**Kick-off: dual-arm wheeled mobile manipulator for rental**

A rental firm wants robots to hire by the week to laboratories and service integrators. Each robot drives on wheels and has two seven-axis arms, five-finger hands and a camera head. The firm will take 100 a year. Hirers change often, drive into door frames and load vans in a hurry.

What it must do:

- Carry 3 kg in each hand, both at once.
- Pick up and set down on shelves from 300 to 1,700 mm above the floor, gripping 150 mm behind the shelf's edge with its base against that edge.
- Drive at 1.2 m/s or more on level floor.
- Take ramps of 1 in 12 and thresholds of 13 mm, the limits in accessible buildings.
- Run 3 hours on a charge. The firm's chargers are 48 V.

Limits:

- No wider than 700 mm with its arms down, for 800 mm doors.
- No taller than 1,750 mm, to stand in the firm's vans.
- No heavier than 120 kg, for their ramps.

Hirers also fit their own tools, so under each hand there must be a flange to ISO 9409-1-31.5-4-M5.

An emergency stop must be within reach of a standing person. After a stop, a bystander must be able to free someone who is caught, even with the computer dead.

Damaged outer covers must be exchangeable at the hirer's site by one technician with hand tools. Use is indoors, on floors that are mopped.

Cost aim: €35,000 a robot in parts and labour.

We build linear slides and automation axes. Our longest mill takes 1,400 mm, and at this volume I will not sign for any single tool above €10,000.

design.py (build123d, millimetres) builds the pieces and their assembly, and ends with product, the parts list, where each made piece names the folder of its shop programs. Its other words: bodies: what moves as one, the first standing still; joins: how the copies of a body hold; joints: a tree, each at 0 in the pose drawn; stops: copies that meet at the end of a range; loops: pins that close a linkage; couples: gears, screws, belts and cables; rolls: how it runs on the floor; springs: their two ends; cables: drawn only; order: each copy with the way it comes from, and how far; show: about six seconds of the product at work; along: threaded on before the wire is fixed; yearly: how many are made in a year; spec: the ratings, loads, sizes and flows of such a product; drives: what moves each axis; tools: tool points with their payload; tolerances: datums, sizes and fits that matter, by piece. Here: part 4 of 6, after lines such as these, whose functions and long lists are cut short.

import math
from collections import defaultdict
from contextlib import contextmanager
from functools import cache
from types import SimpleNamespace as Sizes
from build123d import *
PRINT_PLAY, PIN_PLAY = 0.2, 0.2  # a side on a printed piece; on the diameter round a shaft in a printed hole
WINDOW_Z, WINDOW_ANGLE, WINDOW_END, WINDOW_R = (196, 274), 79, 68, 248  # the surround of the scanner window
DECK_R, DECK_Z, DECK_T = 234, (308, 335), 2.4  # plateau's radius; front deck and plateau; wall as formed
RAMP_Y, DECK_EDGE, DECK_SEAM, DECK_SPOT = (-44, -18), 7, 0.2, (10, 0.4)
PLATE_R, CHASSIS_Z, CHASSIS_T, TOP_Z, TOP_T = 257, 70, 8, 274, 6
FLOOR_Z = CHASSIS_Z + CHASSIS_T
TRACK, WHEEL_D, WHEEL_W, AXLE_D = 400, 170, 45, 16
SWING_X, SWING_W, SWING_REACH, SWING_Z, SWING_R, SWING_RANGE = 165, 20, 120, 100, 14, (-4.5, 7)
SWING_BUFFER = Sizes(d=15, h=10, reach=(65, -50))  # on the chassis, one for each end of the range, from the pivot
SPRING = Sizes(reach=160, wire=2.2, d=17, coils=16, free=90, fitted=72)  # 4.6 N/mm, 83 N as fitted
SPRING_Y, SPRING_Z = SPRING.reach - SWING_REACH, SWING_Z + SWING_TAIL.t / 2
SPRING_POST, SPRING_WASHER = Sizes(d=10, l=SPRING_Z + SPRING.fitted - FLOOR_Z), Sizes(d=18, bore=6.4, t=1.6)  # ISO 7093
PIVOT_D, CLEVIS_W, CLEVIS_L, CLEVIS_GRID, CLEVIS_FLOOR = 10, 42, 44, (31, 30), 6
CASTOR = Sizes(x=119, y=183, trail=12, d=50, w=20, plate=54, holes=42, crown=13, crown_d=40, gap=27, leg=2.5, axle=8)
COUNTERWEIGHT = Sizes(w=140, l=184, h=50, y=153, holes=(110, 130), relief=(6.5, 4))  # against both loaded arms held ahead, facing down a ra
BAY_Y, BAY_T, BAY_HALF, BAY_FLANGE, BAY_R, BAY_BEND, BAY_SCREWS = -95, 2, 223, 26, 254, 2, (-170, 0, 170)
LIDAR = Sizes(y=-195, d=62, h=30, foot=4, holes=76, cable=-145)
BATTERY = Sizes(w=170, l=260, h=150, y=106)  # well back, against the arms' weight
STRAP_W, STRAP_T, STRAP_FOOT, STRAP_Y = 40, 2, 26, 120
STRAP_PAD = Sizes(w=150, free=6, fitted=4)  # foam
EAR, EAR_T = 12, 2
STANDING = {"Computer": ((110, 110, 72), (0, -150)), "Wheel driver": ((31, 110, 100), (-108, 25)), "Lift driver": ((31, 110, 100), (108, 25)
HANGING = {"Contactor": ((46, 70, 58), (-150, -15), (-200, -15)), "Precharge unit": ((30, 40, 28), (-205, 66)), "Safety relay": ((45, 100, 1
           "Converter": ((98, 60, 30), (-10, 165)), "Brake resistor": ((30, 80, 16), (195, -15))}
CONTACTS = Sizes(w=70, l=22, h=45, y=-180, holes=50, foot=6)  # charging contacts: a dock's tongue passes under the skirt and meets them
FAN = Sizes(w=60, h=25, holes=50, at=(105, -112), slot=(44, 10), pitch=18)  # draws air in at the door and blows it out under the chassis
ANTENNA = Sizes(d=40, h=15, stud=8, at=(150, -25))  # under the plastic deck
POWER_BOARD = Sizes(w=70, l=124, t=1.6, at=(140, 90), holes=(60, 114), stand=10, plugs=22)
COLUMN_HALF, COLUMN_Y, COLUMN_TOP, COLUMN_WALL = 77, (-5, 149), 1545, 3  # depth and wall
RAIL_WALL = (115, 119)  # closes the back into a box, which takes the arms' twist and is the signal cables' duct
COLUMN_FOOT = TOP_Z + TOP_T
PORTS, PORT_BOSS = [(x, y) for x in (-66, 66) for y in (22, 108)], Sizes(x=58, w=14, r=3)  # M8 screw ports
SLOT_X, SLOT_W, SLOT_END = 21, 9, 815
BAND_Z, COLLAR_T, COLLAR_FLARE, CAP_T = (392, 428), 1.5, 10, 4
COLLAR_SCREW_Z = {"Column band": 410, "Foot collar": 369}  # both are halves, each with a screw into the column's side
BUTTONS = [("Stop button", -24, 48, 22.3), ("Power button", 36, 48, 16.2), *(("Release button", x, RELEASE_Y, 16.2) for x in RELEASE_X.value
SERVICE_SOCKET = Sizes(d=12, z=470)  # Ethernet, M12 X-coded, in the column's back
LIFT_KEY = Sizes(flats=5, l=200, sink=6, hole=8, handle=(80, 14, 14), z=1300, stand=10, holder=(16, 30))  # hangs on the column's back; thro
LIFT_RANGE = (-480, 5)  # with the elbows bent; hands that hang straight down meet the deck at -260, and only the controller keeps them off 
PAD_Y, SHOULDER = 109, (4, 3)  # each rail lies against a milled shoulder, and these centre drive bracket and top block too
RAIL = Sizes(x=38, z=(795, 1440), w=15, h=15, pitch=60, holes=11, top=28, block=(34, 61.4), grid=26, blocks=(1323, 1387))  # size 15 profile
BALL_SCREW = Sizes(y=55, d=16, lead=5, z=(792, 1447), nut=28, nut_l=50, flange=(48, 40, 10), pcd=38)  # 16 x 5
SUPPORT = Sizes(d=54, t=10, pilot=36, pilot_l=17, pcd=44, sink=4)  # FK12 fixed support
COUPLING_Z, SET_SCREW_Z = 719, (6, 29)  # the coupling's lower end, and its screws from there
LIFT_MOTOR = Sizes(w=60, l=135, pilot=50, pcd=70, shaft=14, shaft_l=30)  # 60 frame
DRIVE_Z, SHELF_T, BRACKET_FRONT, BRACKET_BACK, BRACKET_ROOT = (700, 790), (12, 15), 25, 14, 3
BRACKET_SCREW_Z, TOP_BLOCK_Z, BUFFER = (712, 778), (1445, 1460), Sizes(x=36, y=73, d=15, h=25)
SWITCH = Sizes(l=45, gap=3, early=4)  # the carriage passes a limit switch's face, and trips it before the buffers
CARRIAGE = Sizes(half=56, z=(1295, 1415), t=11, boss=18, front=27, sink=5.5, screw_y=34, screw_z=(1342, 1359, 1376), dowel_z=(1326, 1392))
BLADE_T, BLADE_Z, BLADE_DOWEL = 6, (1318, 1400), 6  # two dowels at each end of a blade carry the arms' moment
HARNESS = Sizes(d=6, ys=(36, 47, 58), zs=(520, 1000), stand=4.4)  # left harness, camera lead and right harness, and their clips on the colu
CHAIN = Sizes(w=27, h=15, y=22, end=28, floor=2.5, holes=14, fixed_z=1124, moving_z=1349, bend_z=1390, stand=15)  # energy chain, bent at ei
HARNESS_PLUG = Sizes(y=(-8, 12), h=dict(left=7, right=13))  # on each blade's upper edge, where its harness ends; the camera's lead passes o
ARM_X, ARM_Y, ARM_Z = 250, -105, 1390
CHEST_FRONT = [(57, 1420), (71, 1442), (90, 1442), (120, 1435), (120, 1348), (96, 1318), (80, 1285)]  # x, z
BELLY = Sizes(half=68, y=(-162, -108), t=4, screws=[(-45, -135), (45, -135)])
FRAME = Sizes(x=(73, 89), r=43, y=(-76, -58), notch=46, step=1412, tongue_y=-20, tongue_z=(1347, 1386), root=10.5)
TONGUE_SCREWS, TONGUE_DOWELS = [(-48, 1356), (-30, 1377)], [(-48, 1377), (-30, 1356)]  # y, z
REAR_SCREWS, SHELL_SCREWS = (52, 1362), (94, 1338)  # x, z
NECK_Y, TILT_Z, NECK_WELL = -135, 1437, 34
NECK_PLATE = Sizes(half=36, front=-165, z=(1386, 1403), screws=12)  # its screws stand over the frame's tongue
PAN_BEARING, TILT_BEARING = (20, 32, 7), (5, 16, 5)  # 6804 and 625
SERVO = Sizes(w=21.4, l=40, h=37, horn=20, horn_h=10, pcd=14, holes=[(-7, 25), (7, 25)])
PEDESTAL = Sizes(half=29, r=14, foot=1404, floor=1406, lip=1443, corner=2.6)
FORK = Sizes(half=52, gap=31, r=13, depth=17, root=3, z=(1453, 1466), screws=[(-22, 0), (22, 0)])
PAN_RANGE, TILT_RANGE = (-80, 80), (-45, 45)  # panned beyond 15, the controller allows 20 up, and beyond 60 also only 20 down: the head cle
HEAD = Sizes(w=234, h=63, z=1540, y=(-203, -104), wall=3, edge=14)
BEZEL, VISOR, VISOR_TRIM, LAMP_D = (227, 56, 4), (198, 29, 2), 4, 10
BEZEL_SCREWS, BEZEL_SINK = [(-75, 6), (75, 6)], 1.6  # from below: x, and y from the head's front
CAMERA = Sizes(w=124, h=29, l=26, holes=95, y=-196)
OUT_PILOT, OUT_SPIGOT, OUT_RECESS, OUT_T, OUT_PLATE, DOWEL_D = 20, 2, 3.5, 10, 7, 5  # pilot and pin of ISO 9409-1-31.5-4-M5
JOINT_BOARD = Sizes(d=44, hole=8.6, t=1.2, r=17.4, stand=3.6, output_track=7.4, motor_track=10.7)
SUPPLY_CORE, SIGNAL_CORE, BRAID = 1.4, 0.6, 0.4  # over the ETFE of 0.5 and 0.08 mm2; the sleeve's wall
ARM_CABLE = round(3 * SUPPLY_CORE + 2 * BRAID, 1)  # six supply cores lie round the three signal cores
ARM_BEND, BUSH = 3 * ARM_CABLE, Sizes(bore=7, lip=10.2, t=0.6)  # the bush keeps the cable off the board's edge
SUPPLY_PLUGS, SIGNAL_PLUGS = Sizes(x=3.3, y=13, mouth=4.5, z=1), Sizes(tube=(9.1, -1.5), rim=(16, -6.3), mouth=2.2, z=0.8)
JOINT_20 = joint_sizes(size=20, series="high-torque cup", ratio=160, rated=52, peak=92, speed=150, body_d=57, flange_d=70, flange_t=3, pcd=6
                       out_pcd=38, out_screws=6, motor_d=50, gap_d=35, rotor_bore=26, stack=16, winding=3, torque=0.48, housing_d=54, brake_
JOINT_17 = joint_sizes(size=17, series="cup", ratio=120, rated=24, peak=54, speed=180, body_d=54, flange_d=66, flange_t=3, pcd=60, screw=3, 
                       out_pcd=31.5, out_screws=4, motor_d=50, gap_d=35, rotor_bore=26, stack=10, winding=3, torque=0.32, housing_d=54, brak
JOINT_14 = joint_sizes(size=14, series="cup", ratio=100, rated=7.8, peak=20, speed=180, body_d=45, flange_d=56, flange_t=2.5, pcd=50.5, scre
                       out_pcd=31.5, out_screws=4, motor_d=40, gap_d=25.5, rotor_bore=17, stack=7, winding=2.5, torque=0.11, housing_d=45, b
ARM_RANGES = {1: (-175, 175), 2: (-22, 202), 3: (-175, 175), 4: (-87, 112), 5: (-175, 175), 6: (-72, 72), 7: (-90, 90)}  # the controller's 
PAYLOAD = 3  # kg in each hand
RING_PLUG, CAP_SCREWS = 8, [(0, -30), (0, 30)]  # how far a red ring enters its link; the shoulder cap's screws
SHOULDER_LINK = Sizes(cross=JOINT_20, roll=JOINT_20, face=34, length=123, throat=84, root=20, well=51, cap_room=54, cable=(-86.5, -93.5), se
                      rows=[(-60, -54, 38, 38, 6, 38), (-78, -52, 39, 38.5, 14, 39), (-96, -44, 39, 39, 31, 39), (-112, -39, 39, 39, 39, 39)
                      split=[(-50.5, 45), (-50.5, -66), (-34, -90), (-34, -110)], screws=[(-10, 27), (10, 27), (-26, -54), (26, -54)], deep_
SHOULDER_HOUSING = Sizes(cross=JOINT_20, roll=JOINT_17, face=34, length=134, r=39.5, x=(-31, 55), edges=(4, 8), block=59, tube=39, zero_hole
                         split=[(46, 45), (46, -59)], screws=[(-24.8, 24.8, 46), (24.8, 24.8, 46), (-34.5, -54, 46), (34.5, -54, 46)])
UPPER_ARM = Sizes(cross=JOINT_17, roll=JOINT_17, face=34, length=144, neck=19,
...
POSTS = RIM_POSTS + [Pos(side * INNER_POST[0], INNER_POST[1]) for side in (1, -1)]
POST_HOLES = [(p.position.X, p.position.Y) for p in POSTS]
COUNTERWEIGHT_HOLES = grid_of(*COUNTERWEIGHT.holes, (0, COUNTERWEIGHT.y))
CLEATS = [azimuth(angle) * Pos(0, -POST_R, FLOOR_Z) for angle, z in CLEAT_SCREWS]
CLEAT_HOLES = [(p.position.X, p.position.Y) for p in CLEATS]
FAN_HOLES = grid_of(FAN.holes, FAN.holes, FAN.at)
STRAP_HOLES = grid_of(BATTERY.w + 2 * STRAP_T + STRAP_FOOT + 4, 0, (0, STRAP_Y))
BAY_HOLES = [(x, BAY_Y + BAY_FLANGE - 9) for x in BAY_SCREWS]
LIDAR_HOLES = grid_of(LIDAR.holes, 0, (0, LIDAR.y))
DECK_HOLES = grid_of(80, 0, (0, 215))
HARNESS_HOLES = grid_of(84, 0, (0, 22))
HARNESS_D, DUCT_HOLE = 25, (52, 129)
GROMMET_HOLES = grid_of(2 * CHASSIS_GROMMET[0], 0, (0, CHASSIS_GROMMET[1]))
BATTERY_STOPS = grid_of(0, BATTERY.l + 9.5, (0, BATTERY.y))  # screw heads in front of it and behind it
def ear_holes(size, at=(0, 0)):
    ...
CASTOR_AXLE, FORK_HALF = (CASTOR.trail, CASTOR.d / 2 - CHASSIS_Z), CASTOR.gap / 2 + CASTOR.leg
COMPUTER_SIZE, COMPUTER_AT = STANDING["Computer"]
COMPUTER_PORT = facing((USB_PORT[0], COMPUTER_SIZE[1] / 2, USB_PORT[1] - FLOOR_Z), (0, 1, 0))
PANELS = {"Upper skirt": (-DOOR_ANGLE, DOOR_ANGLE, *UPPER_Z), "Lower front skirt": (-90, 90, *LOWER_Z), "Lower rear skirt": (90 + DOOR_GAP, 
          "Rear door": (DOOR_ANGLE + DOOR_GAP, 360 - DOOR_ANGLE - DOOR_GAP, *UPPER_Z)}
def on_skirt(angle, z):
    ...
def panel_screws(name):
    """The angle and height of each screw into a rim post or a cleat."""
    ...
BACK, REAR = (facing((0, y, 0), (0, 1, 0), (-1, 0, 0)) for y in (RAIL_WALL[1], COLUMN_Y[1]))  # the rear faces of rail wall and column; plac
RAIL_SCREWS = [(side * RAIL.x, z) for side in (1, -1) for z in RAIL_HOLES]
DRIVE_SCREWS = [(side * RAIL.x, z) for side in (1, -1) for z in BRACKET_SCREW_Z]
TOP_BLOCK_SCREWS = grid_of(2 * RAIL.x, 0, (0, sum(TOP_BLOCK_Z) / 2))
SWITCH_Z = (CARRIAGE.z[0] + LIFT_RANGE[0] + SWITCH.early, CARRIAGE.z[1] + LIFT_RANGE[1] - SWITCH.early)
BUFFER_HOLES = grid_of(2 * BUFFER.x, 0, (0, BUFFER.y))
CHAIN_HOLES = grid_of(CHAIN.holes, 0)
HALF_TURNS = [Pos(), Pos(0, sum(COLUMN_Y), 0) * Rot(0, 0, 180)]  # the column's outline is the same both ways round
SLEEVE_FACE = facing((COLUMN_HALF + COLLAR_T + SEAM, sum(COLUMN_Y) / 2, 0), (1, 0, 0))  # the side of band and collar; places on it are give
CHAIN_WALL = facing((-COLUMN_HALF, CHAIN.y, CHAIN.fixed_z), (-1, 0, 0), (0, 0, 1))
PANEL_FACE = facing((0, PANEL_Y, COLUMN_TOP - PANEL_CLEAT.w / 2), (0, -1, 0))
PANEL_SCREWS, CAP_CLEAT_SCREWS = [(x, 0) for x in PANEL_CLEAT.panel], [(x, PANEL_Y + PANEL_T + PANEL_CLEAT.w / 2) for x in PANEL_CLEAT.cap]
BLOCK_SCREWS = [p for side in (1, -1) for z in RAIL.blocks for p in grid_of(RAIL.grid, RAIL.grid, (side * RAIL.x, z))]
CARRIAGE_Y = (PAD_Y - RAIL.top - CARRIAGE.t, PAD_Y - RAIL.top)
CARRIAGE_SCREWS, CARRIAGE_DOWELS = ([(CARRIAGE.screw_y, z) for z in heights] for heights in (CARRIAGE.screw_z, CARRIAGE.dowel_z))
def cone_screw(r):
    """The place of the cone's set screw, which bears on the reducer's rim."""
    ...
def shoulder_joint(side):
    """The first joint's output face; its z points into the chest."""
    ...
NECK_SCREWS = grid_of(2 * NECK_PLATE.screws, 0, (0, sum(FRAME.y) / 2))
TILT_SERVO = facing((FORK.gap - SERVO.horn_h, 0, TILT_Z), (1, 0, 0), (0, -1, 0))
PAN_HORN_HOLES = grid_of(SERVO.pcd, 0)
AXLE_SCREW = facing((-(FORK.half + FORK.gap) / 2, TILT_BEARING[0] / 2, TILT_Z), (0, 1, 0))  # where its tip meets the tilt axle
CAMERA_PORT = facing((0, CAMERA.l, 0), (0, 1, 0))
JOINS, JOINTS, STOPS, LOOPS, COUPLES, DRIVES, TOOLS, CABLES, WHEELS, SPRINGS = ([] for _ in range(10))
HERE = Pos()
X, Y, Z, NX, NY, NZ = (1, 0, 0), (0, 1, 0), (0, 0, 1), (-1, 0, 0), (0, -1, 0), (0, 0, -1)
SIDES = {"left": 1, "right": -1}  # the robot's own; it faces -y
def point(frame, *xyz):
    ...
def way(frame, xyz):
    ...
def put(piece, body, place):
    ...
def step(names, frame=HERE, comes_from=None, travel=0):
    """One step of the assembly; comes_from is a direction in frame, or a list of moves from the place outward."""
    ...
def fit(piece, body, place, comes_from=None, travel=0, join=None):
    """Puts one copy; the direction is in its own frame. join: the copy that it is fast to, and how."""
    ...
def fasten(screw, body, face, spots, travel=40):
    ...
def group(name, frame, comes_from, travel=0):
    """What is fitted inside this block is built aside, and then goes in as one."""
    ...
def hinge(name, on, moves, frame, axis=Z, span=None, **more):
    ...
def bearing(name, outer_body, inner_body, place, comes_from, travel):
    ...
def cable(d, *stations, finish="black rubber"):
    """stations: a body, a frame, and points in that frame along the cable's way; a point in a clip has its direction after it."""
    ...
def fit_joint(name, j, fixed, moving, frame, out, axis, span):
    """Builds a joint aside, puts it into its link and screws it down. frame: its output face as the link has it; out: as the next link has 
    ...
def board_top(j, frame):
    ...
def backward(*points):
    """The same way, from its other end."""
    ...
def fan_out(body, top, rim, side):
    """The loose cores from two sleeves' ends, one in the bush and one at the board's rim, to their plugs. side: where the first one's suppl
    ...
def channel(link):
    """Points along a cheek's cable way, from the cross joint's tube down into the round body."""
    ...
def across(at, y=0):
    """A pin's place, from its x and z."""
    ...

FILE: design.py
def fit_digit(name, on, frame, kind):
    """Actuator, phalanges, link and fingertip of one digit; the pins at its knuckle and its actuator's tail follow. Gives the end of its lead."""
    first, second, link, rod, motor = (f"{name} {part}" for part in ("proximal", "distal", "link", "rod", "actuator"))
    middle = frame * level(-PROXIMAL_L)
    with group(name + " finger", frame, NX, 60):
        proximal = fit("Finger proximal", first, frame)
        along = (TIP_PIN[0] - GROUND_PIN[0], 0, TIP_PIN[1] - PROXIMAL_L - GROUND_PIN[1])
        with group(name + " tip", frame, along, 50):
            tip = fit("Thumb distal" if kind == "thumb" else f"Finger distal {kind}", second, middle)
            fit("Finger link", link, frame * facing((GROUND_PIN[0], -LINK_T / 2, GROUND_PIN[1]), Y, along), NX, 20)
            fit("Spring pin 2x8", second, middle * across(TIP_PIN, -4), Z, 15, (tip, "press"))
            fit("Fingertip pad", second, middle * tip_place(kind), NZ, 20, (tip, "glue"))
        fit("Spring pin 3x16", first, middle * across((0, 0), -8), Z, 25, (proximal, "press"))
        case, pusher = step([put("Finger actuator", motor, frame), put("Finger actuator rod", rod, frame)], frame, Z, 20)
        fit("Spring pin 2x16", first, frame * across(ROD_PIN, -8), Z, 25, (proximal, "press"))
    hinge(name, on, first, frame, NY, (0, FINGER_RANGE))
    hinge(name + " tip", first, second, middle, NY)
    hinge(link, on, link, frame * across(GROUND_PIN), NZ)
    hinge(motor, on, motor, frame * across(TAIL_PIN))
    JOINTS.append({"name": rod, "type": "slide", "on": motor, "moves": rod, "at": point(frame, ROD_X, 0, ACTUATOR.z[0]), "axis": way(frame, NZ), "range": [0, round(2 * ROD_Z, 2)]})
    LOOPS.append({"between": [link, second], "at": point(middle, TIP_PIN[0], 0, TIP_PIN[1]), "axis": way(frame, Y)})
    LOOPS.append({"between": [first, rod], "at": point(frame, ROD_X, 0, ROD_Z), "axis": way(frame, Y)})
    DRIVES.append({"joint": name, "by": [case, pusher], "rated": 0.8, "peak": 1.2, "speed": 90})
    return motor, frame, (ROD_X - 4.3, 0, ACTUATOR.tail + 5, NZ), (ROD_X - 4.3, 0, ACTUATOR.z[1], NZ)


def fit_hand(hand, side, frame):
    body, y, board = f"{hand} hand", side * THUMB.y, frame * facing((HAND_BOARD.x, 0, HAND_BOARD.z), NX)
    plug_x, lower, upper = HAND_BOARD.x - HAND_BOARD.t - HAND_PLUGS.h, HAND_BOARD.z - HAND_PLUGS.row, HAND_BOARD.z + HAND_PLUGS.row
    with group(hand + " adapter", frame, NZ, 45):
        adapter = fit("Hand adapter", body, frame)
        fit("Hand pin", body, frame * Pos(*dowel_hole(JOINT_14)[0], -ADAPTER.floor), Z, 15, (adapter, "glue"))  # the compound sets with the adapter on a flange, which places the pin
        fit("Tool socket", body, frame * facing((-ADAPTER.d / 2, 0, ADAPTER.socket_z), NX), Z, 20)
    fasten("Countersunk screw M5x10", body, frame * level(-ADAPTER.floor) * FLIP, output_holes(JOINT_14), 50)
    with group(body, frame, NZ, 40):
        palm = fit(f"{hand.capitalize()} palm", body, frame)
        thumb, base = frame * facing((THUMB.x + THUMB.reach, y, THUMB.z), NX, NZ), f"{hand} thumb base"
        with group(base, frame, X, 40):
            carrier = fit("Thumb base", base, thumb)
            hub = fit("Thumb hub", base, thumb, Z, 25, (carrier, "glue"))
            fit("Spring pin 2x24", base, thumb * across(THUMB_HUB.pin, -12), Z, 35, (hub, "press"))
            thumb_lead = fit_digit(f"{hand} thumb", base, thumb, "thumb")
            for d, at in ((KNUCKLE_PIN, (0, 0)), (LINK_PIN, GROUND_PIN), (LINK_PIN, TAIL_PIN)):
                fit(f"Spring pin {d}x24", base, thumb * across(at, -12), Z, 35, (carrier, "press"))
            fit("Thumb pad", base, thumb * facing((THUMB.side[-1][0], 0, THUMB_PAD.z), X), Z, 15, (carrier, "glue"))
            fit("Thumb cover", base, thumb, NX, 20)
            fasten("Tapping screw 2.2x6.5", base, thumb * facing((THUMB_SPLIT - 1.6, 0, 0), NX, NY), THUMB.screws, 20)
        swing = frame * Pos(THUMB.x, y, THUMB.z - THUMB.lug - 2)
        motor, shaft = step([put("Thumb gearmotor", body, swing), put("Thumb gearmotor shaft", base, swing * Rot(0, 0, 90 - 90 * side))], frame, NZ, 120)
        JOINS.append([motor, palm, "glue"])
        fasten("Set screw M3x4", base, frame * facing((THUMB.x, y + side * (GEARMOTOR.flat + THUMB_HUB.screw_l), THUMB.z), (0, side, 0)), [(0, z) for z in THUMB_HUB.screws], 20)
        fit("Tapping screw 2.2x6.5", body, frame * gearmotor_screw(side), Z, 15)
        hinge(f"{hand} thumb swing", body, base, swing, (0, 0, side), (0, THUMB.range))
        STOPS.append({"joint": f"{hand} thumb swing", "at": 0, "between": [hub, palm]})
        DRIVES.append({"joint": f"{hand} thumb swing", "by": [motor, shaft], "rated": 0.3, "peak": 0.6, "speed": 120})
        for (finger, kind), offset_y, plug_y in zip(FINGERS.items(), FINGER_Y, HAND_PLUGS.fingers):
            lead = fit_digit(f"{hand} {finger}", body, frame * Pos(KNUCKLE[0], -side * offset_y, KNUCKLE[1]), kind)
            cable(2, (body, frame, (plug_x, -side * plug_y, lower, NZ if plug_y == offset_y else (0, -side * plug_y, 0))), lead)
        knuckles = frame * Pos(KNUCKLE[0], 0, KNUCKLE[1])
        for piece, d, at in (("Knuckle shaft", KNUCKLE_PIN, (0, 0)), ("Link shaft", LINK_PIN, GROUND_PIN), ("Link shaft", LINK_PIN, TAIL_PIN)):
            axle = fit(piece, body, knuckles * across(at), Z, 95)
            for end in (HERE, FLIP):
                fit(f"Grip ring {d}", body, knuckles * across(at) * end * level(KNUCKLES_W / 2), Z, 10, (axle, "clamp"))
        fit("Palm pad", body, frame * facing((PALM_PAD.x, 0, PALM_PAD.z), X), Z, 15, (palm, "glue"))
        fit("Hand board", body, board, Z, 25)
        fasten("Tapping screw 2.2x6.5", body, board * level(HAND_BOARD.t), grid_of(HAND_BOARD.holes, 0), 25)
        fit("Palm cover", body, frame, NX, 20)
        fasten("Tapping screw 2.2x6.5", body, frame * facing((PALM_SPLIT - 1.6, 0, 0), NX, NY), PALM_SCREWS, 20)
    fasten("Screw M3x6", body, frame * facing((-10.5, 0, 0), NX, NY), [(0, z) for z in ADAPTER.screws], 20)
    top = HAND_BOARD.z + HAND_BOARD.l / 2
    cable(2, (body, frame, (plug_x, side * HAND_PLUGS.thumb, upper, Z), *((x, y - side * 12, THUMB.z - 0.9, X) for x in (0, 22)), (28.3, y - side * 11, THUMB.z + 6, Z)), thumb_lead)
    cable(2, (body, frame, (plug_x, -side * HAND_PLUGS.thumb, upper), (-5, 0, top - 11), (-6, side * 14.5, top - 21), *((x, y - side * 9.2, top - 30, X) for x in (0, 7)), (THUMB.x - 1.5, y - side * 9.2, top - 42, NZ),
              (THUMB.x, y + side * 2.8, THUMB.z - THUMB.lug - 2 - GEARMOTOR.l, Z)))
    cable(2, (body, frame, (SOCKET_BACK.terminals - 1 - ADAPTER.d / 2, 0, ADAPTER.socket_z - SOCKET_BACK.d / 2, NZ), (-25, 0, 5, NZ), (-19, 0, -1.2, X), (-7, 0, -0.2, X), (-2.2, 0, -5, NZ), (-2.7, 0, -34, NZ),
              (-7.4, HAND_PLUGS.tool, top - 10, NZ), (plug_x, HAND_PLUGS.tool, lower, NZ)))  # tool socket
    TOOLS.append({"on": palm, "at": point(frame, 25, 0, -95), "payload_kg": PAYLOAD})


# ---------------------------------------------------------------- arm
def fit_cheek(cover, body, link, frame):
    """Screws a cheek to its joint's output and closes it."""
    fasten(f"Screw M5x{cheek_grip(link) + CHEEK_SCREW.thread:g}", body, frame * cross_joint(link) * level(-cheek_grip(link)) * FLIP, output_holes(link.cross), 25)
    fit(cover, body, frame, NX, 25)
    fasten("Screw M2x6", body, frame * cheek_face(link) * level(1.4), link.screws, 15)


def fit_cover(cover, body, link, frame):
    fit(cover, body, frame, X, 25)
    step([put("Screw M2.5x8", body, frame * facing((x + 2, y, z), X)) for y, z, x in link.screws], frame, X, 30)


def fit_ring(ring, body, link, frame):
    fit(ring, body, frame * level(-link.length), NZ, 20)
    fit("Set screw M3x5", body, frame * ring_screw(link, link.roll.bore / 2 - 0.05 + 5), Z, 15)


def fit_board_cap(body, link, frame):
    fit("Board cap", body, frame * level(-link.throat), Z, 90)
    for place in cap_screw_places(link, link.roll.housing_d / 2 - PRINT_PLAY + BOARD_CAP.screw_l):
        fit("Set screw M3x12", body, frame * place, Z, 20)

def fit_arm(hand, side):
    bodies = ["carriage", *(f"{hand} {link}" for link in ("shoulder", "shoulder housing", "upper arm", "elbow", "forearm", "wrist", "hand"))]
    centre = Pos(side * ARM_X, ARM_Y, ARM_Z)
    shoulder, housing = centre * facing((0, 0, 0), (side, 0, 0), Y), centre * Rot(0, 0, 90)
    upper = centre * level(-SHOULDER_HOUSING.length) * Rot(0, 0, 90 + 90 * side)
    elbow = upper * level(-UPPER_ARM.length)
    forearm = elbow * level(-ELBOW_BRACKET.length) * Rot(0, 0, 180)
    wrist = forearm * level(-FOREARM.length)
    flange = wrist * level(-WRIST_BRACKET.length) * Rot(0, 0, 180)
    # Each joint: sizes, its frame in the link with its case and in the link on its output, its axis
    joints = {1: (JOINT_20, shoulder_joint(side), shoulder * level(-SHOULDER_LINK.length) * FLIP, (0, 0, side)),
              2: (JOINT_20, housing * cross_joint(SHOULDER_HOUSING), shoulder * cross_joint(SHOULDER_LINK), (0, 0, -side)),
              3: (JOINT_17, housing * level(-SHOULDER_HOUSING.length), upper, (0, 0, side)),
              4: (JOINT_17, upper * cross_joint(UPPER_ARM, -UPPER_ARM.length), elbow * cross_joint(ELBOW_BRACKET), (0, 0, side)),
              5: (JOINT_14, elbow * level(-ELBOW_BRACKET.length), forearm, (0, 0, side)),
              6: (JOINT_14, forearm * cross_joint(FOREARM, -FOREARM.length), wrist * cross_joint(WRIST_BRACKET), (0, 0, -side)),
              7: (JOINT_14, wrist * level(-WRIST_BRACKET.length), flange, (0, 0, side))}

    def ends(k):
        """The bodies that carry joint k's case and its output. The second joint's case travels with the arm."""
        return (bodies[2], bodies[1]) if k == 2 else (bodies[k - 1], bodies[k])

    def joint(k):
        j, frame, out, axis = joints[k]
        fit_joint(f"{hand} A{k}", j, *ends(k), frame, out, axis, ARM_RANGES[k])
        if k == 2:
            JOINTS[-2].update(on=bodies[1], moves=bodies[2])
            COUPLES[-1]["ratio"] *= -1

    def output_screws(k, path):
        face = joints[k][2] * level(-OUT_PLATE) * FLIP
        step([put("Screw M5x12", bodies[k], face * Pos(*p)) for p in output_holes(joints[k][0])], face, path)

    joint(1)
    cone = facing((0, ARM_Y, ARM_Z), (side, 0, 0))
    fit("Shoulder cone", "carriage", cone, Z, 55)
    fit("Set screw M3x5", "carriage", cone * cone_screw(JOINT_20.flange_d / 2 + 5), Z, 15)
    fit("Shoulder link", bodies[1], shoulder, Z, 30)
    output_screws(1, [(0, 0, 160)])
    fit("Shoulder cap", bodies[1], shoulder * level(-SHOULDER_LINK.throat), Z, 20)
    fasten("Screw M2x6", bodies[1], shoulder * level(2 - SHOULDER_LINK.throat), CAP_SCREWS, 15)
    with group(bodies[2], housing, X, 100):
        fit("Shoulder housing", bodies[2], housing)
        joint(2)
        joint(3)
        fit_ring("Upper arm ring", bodies[2], SHOULDER_HOUSING, housing)
        fit_cover("Shoulder housing cover", bodies[2], SHOULDER_HOUSING, housing)
    fit_cheek("Shoulder link cover", bodies[1], SHOULDER_LINK, shoulder)
    fasten("Screw M3x6", bodies[1], shoulder * cheek_face(SHOULDER_LINK, SHOULDER_LINK.split[-1][0]) * level(1.5), [(0, SHOULDER_LINK.deep_screw)], 20)
    fit("Upper arm", bodies[3], upper, NZ, 20)
    output_screws(3, [(0, 0, 22), (80, 0, 0)])
    joint(4)
    fit_cover("Upper arm cover", bodies[3], UPPER_ARM, upper)
    with group(bodies[4], elbow, NX, 100):
        casting = fit("Elbow bracket", bodies[4], elbow)
        joint(5)
        fit_board_cap(bodies[4], ELBOW_BRACKET, elbow)
        fit_ring("Forearm ring", bodies[4], ELBOW_BRACKET, elbow)
        for turn in (0, 180):
            fit("Service plug", bodies[4], elbow * Rot(0, 0, turn), NY, 20, (casting, "glue"))
    fit_cheek("Elbow cover", bodies[4], ELBOW_BRACKET, elbow)
    fit("Forearm", bodies[5], forearm, NZ, 20)
    output_screws(5, [(0, 0, 22), (80, 0, 0)])
    joint(6)
    fit_cover("Forearm cover", bodies[5], FOREARM, forearm)
    with group(bodies[6], wrist, NX, 90):
        fit("Wrist bracket", bodies[6], wrist)
        joint(7)
        fit_board_cap(bodies[6], WRIST_BRACKET, wrist)
    fit_cheek("Wrist cover", bodies[6], WRIST_BRACKET, wrist)
    fit_hand(hand, side, flange)

    # From each board to the next: six 0.5 mm2 cores for 48 V, three a pole, round a release core and a CAN pair, loose in a braided sleeve, so that they wind round each other as a joint turns.
    # At each board one sleeve ends in the bush and the other at the rim; from there the six supply cores lie side by side, and so do the three signal cores: each row is a flat cable.
    tops, r = {k: board_top(j, frame) for k, (j, frame, *_) in joints.items()}, JOINT_BOARD.d / 2
    rims = {1: (r, -9 * side, 8, (-4, side, 0)), 2: (-r, 3, 5, X), 3: (r, -3, 11, (-1, 0, -1)), 4: (r, -3, 5, NX), 6: (r, -3, 5, NX)}
    for k, link, frame in ((5, ELBOW_BRACKET, elbow), (7, WRIST_BRACKET, wrist)):
        rims[k] = (*point(tops[k].inverse() * frame, *channel(link)[-1][:3]), X)
    for k in joints:
        fan_out(ends(k)[0], tops[k], rims[k], -1 if k == 2 else 1)

    def bush(k, to=NZ):
        return ends(k)[0], tops[k], (0, 0, -JOINT_BOARD.t, to)

    def rim(k):
        return ends(k)[0], tops[k], rims[k]

    cable(ARM_CABLE, ("carriage", HERE, *((side * SLOT_X, y, BLADE_Z[1] + HARNESS_PLUG.h[hand] / 2, NY) for y in (HARNESS_PLUG.y[0], -30)), (side * 38, -62, ARM_Z + 16, (side * 4, -9, -1))), rim(1))
    *cheek, dive = channel(SHOULDER_LINK)
    cable(ARM_CABLE, bush(1), (bodies[1], shoulder, (0, 0, dive[2] - ARM_BEND, Z), (-ARM_BEND, 0, dive[2], NX), *backward(*cheek, dive)), bush(2, Z))
    cable(ARM_CABLE, (bodies[2], tops[2], *backward(rims[2])), (bodies[2], housing, (43.5, -3, -33.3, (-1, 0, -1))), rim(3))
    cable(ARM_CABLE, bush(3), (bodies[3], upper, (0, 0, -16, NZ)), rim(4))
    cable(ARM_CABLE, bush(4), (bodies[4], elbow, *channel(ELBOW_BRACKET)))
    cable(ARM_CABLE, bush(5), (bodies[5], forearm, (0, 0, -16, NZ)), rim(6))
    cable(ARM_CABLE, bush(6), (bodies[6], wrist, *channel(WRIST_BRACKET)))
    stub, board = (1.3, 0, ADAPTER.end, NZ), flange * facing((HAND_BOARD.x - HAND_BOARD.t, 0, HAND_BOARD.z), NX)  # beside the tool socket's lead
    cable(ARM_CABLE, bush(7), (bodies[7], flange, (0, 0, 15, NZ), (stub[0], 0, 0, NZ), stub))
    (x, y), (u, v) = HAND_PLUGS.supply, HAND_PLUGS.signal
    cable(SUPPLY_CORE, (bodies[7], flange, stub), (bodies[7], board, (x, y - SUPPLY_PLUGS.mouth, SUPPLY_PLUGS.z, Y)), finish="red plastic")
    cable(SIGNAL_CORE, (bodies[7], flange, stub), (bodies[7], board, (2, -HAND_BOARD.l / 2, 2.8, Y), (u, v - 7, 2.8, Y), (u, v - SIGNAL_PLUGS.mouth, SIGNAL_PLUGS.z, Y)), finish="blue plastic")


# ---------------------------------------------------------------- base
def fit_castor(name, side, y):
    top, fork, wheel = Pos(side * CASTOR.x, y, CHASSIS_Z), f"{name} castor fork", f"{name} castor wheel"
    axle = top * facing((0, *CASTOR_AXLE), (-side, 0, 0))
    with group(name + " castor", HERE, NZ, 20):
        step([put("Castor plate", "base", top), put("Castor fork", fork, top)])
        fit("Castor shoe", fork, top * level(-CHASSIS_Z), NZ, 50)
        tyre = fit("Castor wheel", wheel, axle, X, 45)
        held = fit("Castor axle", fork, axle, NZ, 45)
        fit("Circlip 8", fork, axle * level(FORK_HALF) * Rot(0, 0, -90), Z, 10, (held, "snap"))
    fasten("Button screw M5x10", "base", top * level(-3) * FLIP, grid_of(CASTOR.holes, CASTOR.holes), 80)
    hinge(f"{name} castor swivel", "base", fork, top)
    hinge(wheel, fork, wheel, top * facing((0, *CASTOR_AXLE), X))
    WHEELS.append([wheel, tyre])


def fit_wheel(hand, side):
    x, arm, wheel = side * SWING_X, f"{hand} swing arm", f"{hand} wheel"
    pivot, hub = Pos(x, -SWING_REACH, SWING_Z), facing((side * TRACK / 2, 0, WHEEL_D / 2), (-side, 0, 0), Z)
    under, foot = Pos(x, 0, CHASSIS_Z) * FLIP * Rot(0, 0, 180), Pos(x, SPRING_Y, SPRING_Z)
    buffers = fasten("Swing buffer", "base", Pos(x, -SWING_REACH, FLOOR_Z), [(0, reach) for reach in SWING_BUFFER.reach], 20)
    with group(hand + " drive", HERE, Z, 110):
        swing = fit("Swing arm", arm, pivot)
        fit("Pivot bush", arm, pivot * facing((-SWING_W / 2, 0, 0), X), Z, 30, (swing, "press"))
        fit("Swing clevis", "base", Pos(x, -SWING_REACH, FLOOR_Z), NZ, 45)
        fit("Pin 10x40", "base", pivot * facing((-20, 0, 0), X), (0, 0, -side), 55)
        fit("Set screw M4x10", "base", pivot * Pos(CLEVIS_GRID[0] / 2, 0, PIVOT_D / 2 + 10), Z, 15)
        axle, tyre = step([put("Hub motor axle", arm, hub), put("Hub motor wheel", wheel, hub)], hub, NZ, 50)
        fit("Axle nut", arm, hub * level(TRACK / 2 - SWING_X + SWING_W / 2), Z, 20)
    fasten("Screw M6x18", "base", under, grid_of(*CLEVIS_GRID, (0, -SWING_REACH)), 25)
    fit("Spring post", "base", Pos(x, SPRING_Y, FLOOR_Z), Z, 40)
    fasten("Screw M6x18", "base", under, [(0, SPRING_Y)], 25)
    spring = fit("Wheel spring", "base", foot, Z, 80)
    fit("Large washer 6", "base", foot * level(SPRING.fitted), Z, 20)
    fit("Screw M6x16", "base", foot * level(SPRING.fitted + SPRING_WASHER.t), Z, 25)
    SPRINGS.append({"copy": spring, "from": [arm, point(foot, 0, 0, 0)], "to": ["base", point(foot, 0, 0, SPRING.fitted)]})
    hinge(hand + " suspension", "base", arm, pivot, X, SWING_RANGE)
    STOPS.extend({"joint": hand + " suspension", "at": end, "between": [swing, buffer]} for end, buffer in zip(SWING_RANGE, buffers))
    hinge(wheel, arm, wheel, hub, (0, 0, -side))
    DRIVES.append({"joint": wheel, "by": [axle, tyre], "rated": 10, "peak": 25, "speed": 1000, "brake": True})
    WHEELS.append([wheel, tyre])
    cable(6, (arm, HERE, (side * 144, 0, 85), (side * 134, -6, 92)), ("base", HERE, (side * 132, -14, 130), (side * 126, 0, 186), *([(104, -10, 236), (0, -20, 240), (-96, -10, 232)] if side > 0 else []), (-108, 5 - 10 * side, 178)))


def fit_units(units, face):
    """Screws bought electrical units by their ears to one face of a plate."""
    for name, (size, *places) in units.items():
        for place in (Pos(*at) * face for at in places):
            fit(name, "base", place, Z, 20)
            fasten("Screw M4x8", "base", place * level(EAR_T), ear_holes(size), size[2] + 10)


def fit_chassis():
    fit("Chassis plate", "base", level(CHASSIS_Z))
    fit("Counterweight", "base", Pos(0, COUNTERWEIGHT.y, CHASSIS_Z), NZ, 20)
    fasten("Countersunk screw M6x20", "base", level(FLOOR_Z), COUNTERWEIGHT_HOLES, 30)
    step([put("Skirt cleat", "base", place) for place in CLEATS], HERE, Z, 20)
    fasten("Screw M6x16", "base", level(CHASSIS_Z) * FLIP * Rot(0, 0, 180), CLEAT_HOLES, 25)
    for hand, side in SIDES.items():
        fit_wheel(hand, side)
    fit("Fan", "base", Pos(*FAN.at, FLOOR_Z), Z, 20)
    fasten("Screw M4x30", "base", level(FLOOR_Z + FAN.h), FAN_HOLES)
    step([put("Chassis grommet", "base", Pos(x, y, FLOOR_Z)) for x, y in GROMMET_HOLES], HERE, Z, 15)
    fit_units(STANDING, level(FLOOR_Z))
    fit("USB-A plug", "base", Pos(*COMPUTER_AT, FLOOR_Z) * COMPUTER_PORT, Z, 15, ("Computer-1", "press"))
    contacts = Pos(0, CONTACTS.y, CHASSIS_Z) * FLIP
    fit("Charging contacts", "base", contacts, Z, 30)
    fasten("Screw M4x12", "base", contacts * level(CONTACTS.foot), grid_of(CONTACTS.holes, 0), 45)
    fasten("Screw M5x8", "base", level(FLOOR_Z), BATTERY_STOPS, 20)
    fit("Battery", "base", Pos(0, BATTERY.y, FLOOR_Z), Z, 120)
    with group("strap", HERE, Z, 165):
        strap = fit("Battery strap", "base", Pos(0, STRAP_Y, FLOOR_Z))
        fit("Battery pad", "base", Pos(0, STRAP_Y, FLOOR_Z + BATTERY.h + STRAP_PAD.fitted), NZ, 160, (strap, "glue"))  # self-adhesive
    fasten("Button screw M5x10", "base", level(FLOOR_Z + STRAP_T), STRAP_HOLES, 20)


CHAIN_FIXED = CHAIN_WALL * level(PORT_BOSS.x - COLUMN_HALF) * FLIP
CHAIN_MOVING = facing((SLOT_X + BLADE_T / 2 + CHAIN.stand, CHAIN.y, CHAIN.moving_z), X, Z)


def fit_buffers(face):
    return step([put("Lift buffer", "base", Pos(*p) * face) for p in BUFFER_HOLES], face, Z, 20)[0]


def fit_lift():
    axis, c = Pos(0, BALL_SCREW.y), CARRIAGE
    column = fit("Column", "base", HERE)
    for y in HARNESS.ys:
        for z in HARNESS.zs:
            fit("Harness clip", "base", facing((COLUMN_WALL - COLUMN_HALF, y, z), X, Z), [(0, 0, 60), (0, 80, 0)], join=(column, "glue"))  # self-adhesive
    fit("Service socket", "base", REAR * Pos(0, SERVICE_SOCKET.z), Z, 20)
    for z in SWITCH_Z:
        fit("Limit switch", "base", facing((0, CARRIAGE_Y[1] + SWITCH.gap, z), NY), Z, 140)
        fit("Thin nut M8x1", "base", facing((0, RAIL_WALL[0], z), NY), Z, 130)
    for side in (1, -1):
        fit("Lift rail", "base", Pos(side * RAIL.x, PAD_Y), NY, 130)
    fasten("Screw M4x18", "base", facing((0, PAD_Y - RAIL.h + 5.3, 0), NY), RAIL_SCREWS, 110)
    fit("Chain bracket", "base", CHAIN_FIXED, [(0, 0, 40), (0, 60, 0)])
    fasten("Countersunk screw M3x25", "base", CHAIN_WALL, CHAIN_HOLES, 35)
    step([put("Nut M3", "base", CHAIN_FIXED * Pos(*p, CHAIN.floor)) for p in CHAIN_HOLES], CHAIN_FIXED, [(0, 0, 40), (0, 60, 0)])
    with group("lift drive", HERE, NY, 130):
        fit("Drive bracket", "base", HERE)
        under = axis * level(DRIVE_Z[1] - SHELF_T[1])
        step([put("Screw support", "base", under), put("Screw support sleeve", "ball screw", under)], HERE, [(0, 0, -19), (0, -70, 0)])
        step([put("Screw M4x14", "base", under * Pos(*p, SUPPORT.sink - SUPPORT.t) * FLIP) for p in circle_of(4, SUPPORT.pcd)], HERE, [(0, 0, -26), (0, -70, 0)])
        low = fit_buffers(level(DRIVE_Z[1]))
        fit("Coupling", "ball screw", axis * level(COUPLING_Z), NY, 60)
        motor, shaft = step([put("Lift motor", "base", axis * level(DRIVE_Z[0])), put("Lift motor shaft", "ball screw", axis * level(DRIVE_Z[0]))], HERE, NZ, 45)
        fasten("Screw M5x18", "base", axis * level(DRIVE_Z[0] - 7) * FLIP, circle_of(4, LIFT_MOTOR.pcd), 150)
    fasten("Screw M6x18", "base", BACK, DRIVE_SCREWS, 55)
    with group("carriage", HERE, Z, 830):
        frame, dowel = fit("Chest frame", "carriage", HERE), facing((-25, 0, 0), X)
        for hand, side in SIDES.items():
            blade = fit("Lift blade", "carriage", Pos(side * SLOT_X - BLADE_T / 2), Y, 60)
            fit(f"{hand.capitalize()} harness connector", "carriage", Pos(side * SLOT_X, 0, BLADE_Z[1]), Z, 20, (blade, "glue"))
            fasten("Screw M6x18", "carriage", facing((side * (c.boss + BLADE_T), 0, 0), (side, 0, 0), (0, side, 0)), [(side * y, z) for y, z in TONGUE_SCREWS], 25)
        for spot in TONGUE_DOWELS:
            fit("Dowel 6x50", "carriage", dowel * Pos(*spot), Z, 55, (frame, "press"))
        fit_neck()
        fit("Chest rear shell", "carriage", HERE, Y, 170)
        fasten("Screw M4x14", "carriage", facing((0, FRAME.y[1] + 4, REAR_SCREWS[1]), Y), grid_of(2 * REAR_SCREWS[0], 0), 70)
        with group("slide", HERE, Y, 60):
            carriage = fit("Lift carriage", "carriage", HERE)
            step([put("Lift block", "carriage", Pos(side * RAIL.x, PAD_Y, z)) for side in (1, -1) for z in RAIL.blocks], HERE, Y, 20)
            fasten("Screw M4x10", "carriage", facing((0, CARRIAGE_Y[0] + c.sink, 0), NY), BLOCK_SCREWS, 60)
            screw, nut = step([put("Ball screw", "ball screw", axis), put("Ball nut", "carriage", axis * level(c.z[0]))], HERE, NZ, 180)
            fasten("Screw M5x18", "carriage", axis * level(c.z[0] - BALL_SCREW.flange[2]) * FLIP, circle_of(4, BALL_SCREW.pcd), 30)
        for side in (1, -1):
            fasten("Screw M6x18", "carriage", facing((side * (c.boss + BLADE_T), 0, 0), (side, 0, 0), (0, side, 0)), [(side * y, z) for y, z in CARRIAGE_SCREWS], 25)
        for spot in CARRIAGE_DOWELS:
            fit("Dowel 6x50", "carriage", dowel * Pos(*spot), Z, 55, (carriage, "press"))
        fasten("Chain standoff", "carriage", CHAIN_MOVING * level(-CHAIN.stand), CHAIN_HOLES, 15)
        fit("Chain bracket", "carriage", CHAIN_MOVING, Z, 20)
        fasten("Button screw M3x8", "carriage", CHAIN_MOVING * level(CHAIN.floor), CHAIN_HOLES, 30)
    for z, flat, length in zip(SET_SCREW_Z, (LIFT_MOTOR.shaft / 2 - 0.5, 4.5), (8, 10)):
        fit(f"Set screw M5x{length}", "ball screw", axis * facing((0, -flat - length, COUPLING_Z + z), NY), Z, 50)
    inner = bearing(6000, "base", "ball screw", axis * level(BALL_SCREW.z[1]), Z, 110)[1]
    with group("top block", HERE, Z, 140):
        fit("Top bearing block", "base", HERE)
        high = fit_buffers(level(TOP_BLOCK_Z[0]) * FLIP)
    fasten("Screw M6x18", "base", BACK, TOP_BLOCK_SCREWS, 55)
    fit("Front panel", "base", HERE, NZ, 1280)
    with group("column cap", HERE, Z, 60):
        top = level(COLUMN_TOP + CAP_T)
        fit("Column cap", "base", level(COLUMN_TOP))
        fit("Panel cleat", "base", HERE, NZ, 20)
        fasten("Button screw M4x12", "base", top, CAP_CLEAT_SCREWS, 20)
        for name, x, y, d in BUTTONS:
            fit(name, "base", top * Pos(x, y), Z, 55)
            fit(name + " nut", "base", Pos(x, y, COLUMN_TOP) * FLIP, Z, 50)
    fasten("Button screw M8x20", "base", top, PORTS, 30)
    fasten("Button screw M3x8", "base", PANEL_FACE, PANEL_SCREWS, 20)
    hook = Pos(0, COLUMN_Y[1] + LIFT_KEY.stand, LIFT_KEY.z)
    holder = fit("Key holder", "base", hook, Y, 20, (column, "glue"))  # self-adhesive
    fit("Lift key", "base", hook, Z, LIFT_KEY.l + 10, (holder, "press"))  # pulls out by hand
    JOINS.append([inner, screw, "press"])
    JOINTS.append({"name": "lift", "type": "slide", "on": "base", "moves": "carriage", "at": [0, BALL_SCREW.y, sum(c.z) / 2], "axis": list(Z), "range": list(LIFT_RANGE)})
    hinge("ball screw", "base", "ball screw", axis * level(BALL_SCREW.z[0]))
    COUPLES.append({"follows": "ball screw", "drive": "lift", "ratio": -360 / BALL_SCREW.lead, "between": [screw, nut], "unit": True})
    STOPS.extend([{"joint": "lift", "at": LIFT_RANGE[0], "between": [carriage, low]}, {"joint": "lift", "at": LIFT_RANGE[1], "between": [carriage, high]}])
    DRIVES.append({"joint": "lift", "by": [motor, shaft], "rated": 1436, "peak": 3000, "speed": 150, "brake": True})


def fit_mast():
    under = level(TOP_Z) * FLIP * Rot(0, 0, 180)
    fit("Top plate", "base", level(TOP_Z))
    step([put("Harness grommet", "base", Pos(x, y, COLUMN_FOOT)) for x, y in HARNESS_HOLES], HERE, Z, 15)
    fit("Duct grommet", "base", Pos(*DUCT_HOLE, COLUMN_FOOT), Z, 15)
    fit("Antenna", "base", Pos(*ANTENNA.at, COLUMN_FOOT), Z, 20)
    step([put("Post", "base", place * level(FLOOR_Z)) for place in POSTS], HERE, NZ, 20)
    fasten("Screw M6x18", "base", level(COLUMN_FOOT), POST_HOLES, 25)
    fit_units(HANGING, under)
    board = Pos(*POWER_BOARD.at) * under
    fasten("Board standoff", "base", board, grid_of(*POWER_BOARD.holes), 15)
    fit("Power board", "base", board * level(POWER_BOARD.stand), Z, 20)
    fasten("Screw M3x6", "base", board * level(POWER_BOARD.stand + POWER_BOARD.t), grid_of(*POWER_BOARD.holes), 15)
    with group("scanner", HERE, NY, 200):
        bay = fit("Scanner bay", "base", HERE)
        for x, y in LIDAR_HOLES:
            fit("Clinch nut M3", "base", Pos(x, y, WINDOW_Z[0] - BAY_T) * FLIP, Z, 10, (bay, "press"))  # the sheet flows into its groove
        fit("Lidar grommet", "base", Pos(0, LIDAR.cable, WINDOW_Z[0]), Z, 15)
        fit("Lidar", "base", Pos(0, LIDAR.y, WINDOW_Z[0]), Z, 40)
        fasten("Button screw M3x8", "base", level(WINDOW_Z[0] + LIDAR.foot), LIDAR_HOLES, 20)
    fasten("Button screw M4x8", "base", under * level(BAY_T), BAY_HOLES, 20)
    fasten("Deck standoff", "base", level(COLUMN_FOOT), DECK_HOLES, 15)
    fasten("Screw M4x12", "base", under, DECK_HOLES, 20)
    fit("Deck", "base", HERE, Z, 70)
    fasten("Button screw M4x8", "base", level(DECK_Z[1] - DECK_SPOT[1]), DECK_HOLES, 15)
    with group("column", HERE, Z, 80):
        fit_lift()
        for turn in HALF_TURNS:
            for half, z in COLLAR_SCREW_Z.items():
                fit(half, "base", turn, X, 100)
                fasten("Button screw M3x8", "base", turn * SLEEVE_FACE, [(0, z)], 20)
    fasten("Screw M8x25", "base", under, PORTS, 35)


def fit_skirts():
    for name, (_, _, _, top) in PANELS.items():
        fit(name, "base", HERE, *{"Upper skirt": (NZ, top + 10), "Lower front skirt": (NY, 300), "Lower rear skirt": (Y, 300)}.get(name, (Y, 150)))
        for screw in panel_screws(name):
            fit("Button screw M4x12", "base", on_skirt(*screw), Z, 20)
    for hand, side in SIDES.items():
        fit(f"{hand.capitalize()} window surround", "base", HERE, (*polar(1, side * WINDOW_ANGLE / 2 - 90), 0), 100, ("Upper skirt-1", "glue"))
    fit("Bumper", "base", HERE, NY, 300, ("Lower front skirt-1", "glue"))
    fit("Rear bumper", "base", azimuth(180), NY, 150, ("Lower rear skirt-1", "glue"))

# ---------------------------------------------------------------- neck and head
def fit_neck():
    neck, pan = Pos(0, NECK_Y), Pos(0, NECK_Y, NECK_PLATE.z[0])
    with group("neck", HERE, Z, 70):
        plate = fit("Neck plate", "carriage", neck)
        outer, inner = bearing(6804, "carriage", "neck", neck * level(NECK_PLATE.z[1] - PAN_BEARING[2]), Z, 15)
        pan_drive = step([put("Neck servo", "carriage", pan), put("Neck servo horn", "neck", pan)], HERE, NZ, 25)
        fasten("Screw M2.5x14", "carriage", neck * level(NECK_PLATE.z[1] - 7), SERVO.holes, 25)
        pedestal = fit("Neck pedestal", "neck", neck, Z, 20)
        fasten("Screw M2.5x12", "neck", neck * level(PEDESTAL.floor - 2.5), PAN_HORN_HOLES, 60)
        tilt = neck * TILT_SERVO
        tilt_drive = step([put("Neck servo", "neck", tilt), put("Neck servo horn", "head", tilt)], HERE, Y, 40)
        fasten("Screw M2.5x8", "neck", tilt * level(4), SERVO.holes, 20)
        far = neck * facing((-PEDESTAL.half, 0, TILT_Z), X)
        race = bearing(625, "neck", "head", far, NZ, 15)[0]
    fasten("Screw M5x20", "carriage", level(NECK_PLATE.z[1] - 6), NECK_SCREWS, 60)
    JOINS.extend([[outer, plate, "glue"], [inner, pedestal, "glue"], [race, pedestal, "glue"]])  # with retaining compound
    hinge("neck pan", "carriage", "neck", pan, Z, PAN_RANGE)
    hinge("neck tilt", "neck", "head", tilt, Z, TILT_RANGE)
    DRIVES.extend({"joint": joint, "by": by, "rated": 1, "peak": 2, "speed": 330} for joint, by in (("neck pan", pan_drive), ("neck tilt", tilt_drive)))


def fit_head():
    neck, face = Pos(0, NECK_Y), Pos(0, HEAD.y[0], HEAD.z)
    with group("head", HERE, Z, 50):
        shell = fit("Head shell", "head", neck)
        with group("camera", HERE, NY, 65):
            camera = fit("Depth camera", "head", Pos(0, CAMERA.y, HEAD.z))
            fit("USB-C plug", "head", Pos(0, CAMERA.y, HEAD.z) * CAMERA_PORT, Z, 15, (camera, "press"))
        fasten("Screw M4x8", "head", facing((0, CAMERA.y + CAMERA.l + 4, HEAD.z), Y), grid_of(CAMERA.holes, 0), 80)
        for side in (1, -1):
            fit("Status lamp", "head", facing((side * HEAD.w / 2, HEAD.y[0] + 10, HEAD.z), (side, 0, 0)), Z, 20, (shell, "glue"))
        bezel = fit("Head bezel", "head", face, NY, 15)
        fasten("Tapping screw 2.2x6.5", "head", face * level(BEZEL_SINK - HEAD.h / 2) * FLIP * Rot(0, 0, 180), BEZEL_SCREWS, 15)
        fit("Visor trim", "head", face * Pos(0, -BEZEL[2]), NY, 10, (bezel, "glue"))
        fit("Visor window", "head", face * Pos(0, -BEZEL[2]), NY, 10, (bezel, "glue"))
        fit("Neck fork", "head", neck, NZ, 20)
        fasten("Tapping screw 2.9x9.5", "head", neck * level(FORK.z[1] - 3) * FLIP, FORK.screws, 50)
    fasten("Screw M2.5x12", "head", neck * facing((FORK.gap + 8, 0, TILT_Z), X), circle_of(4, SERVO.pcd, 0), 30)
    fit("Pin 5x28", "head", neck * facing((-FORK.half, 0, TILT_Z), X), NZ, 35)
    fit("Set screw M4x10", "head", neck * AXLE_SCREW * level(10), Z, 15)


def fit_chest_covers():
    with group("chest front", HERE, NY, 110):
        shell = fit("Chest front shell", "carriage", HERE)
        trim = fit("Chest trim", "carriage", HERE, NY, 100, (shell, "glue"))
        fit("Chest bib", "carriage", HERE, NY, 100, (trim, "glue"))
    fasten("Tapping screw 2.9x9.5", "carriage", facing((0, ARM_Y + 3, SHELL_SCREWS[1]), Y), grid_of(2 * SHELL_SCREWS[0], 0), 100)
    fit("Belly plate", "carriage", HERE, NZ, 20)
    fasten("Tapping screw 2.9x9.5", "carriage", level(CHEST_FRONT[-1][1] - 2) * FLIP * Rot(0, 0, 180), BELLY.screws, 20)
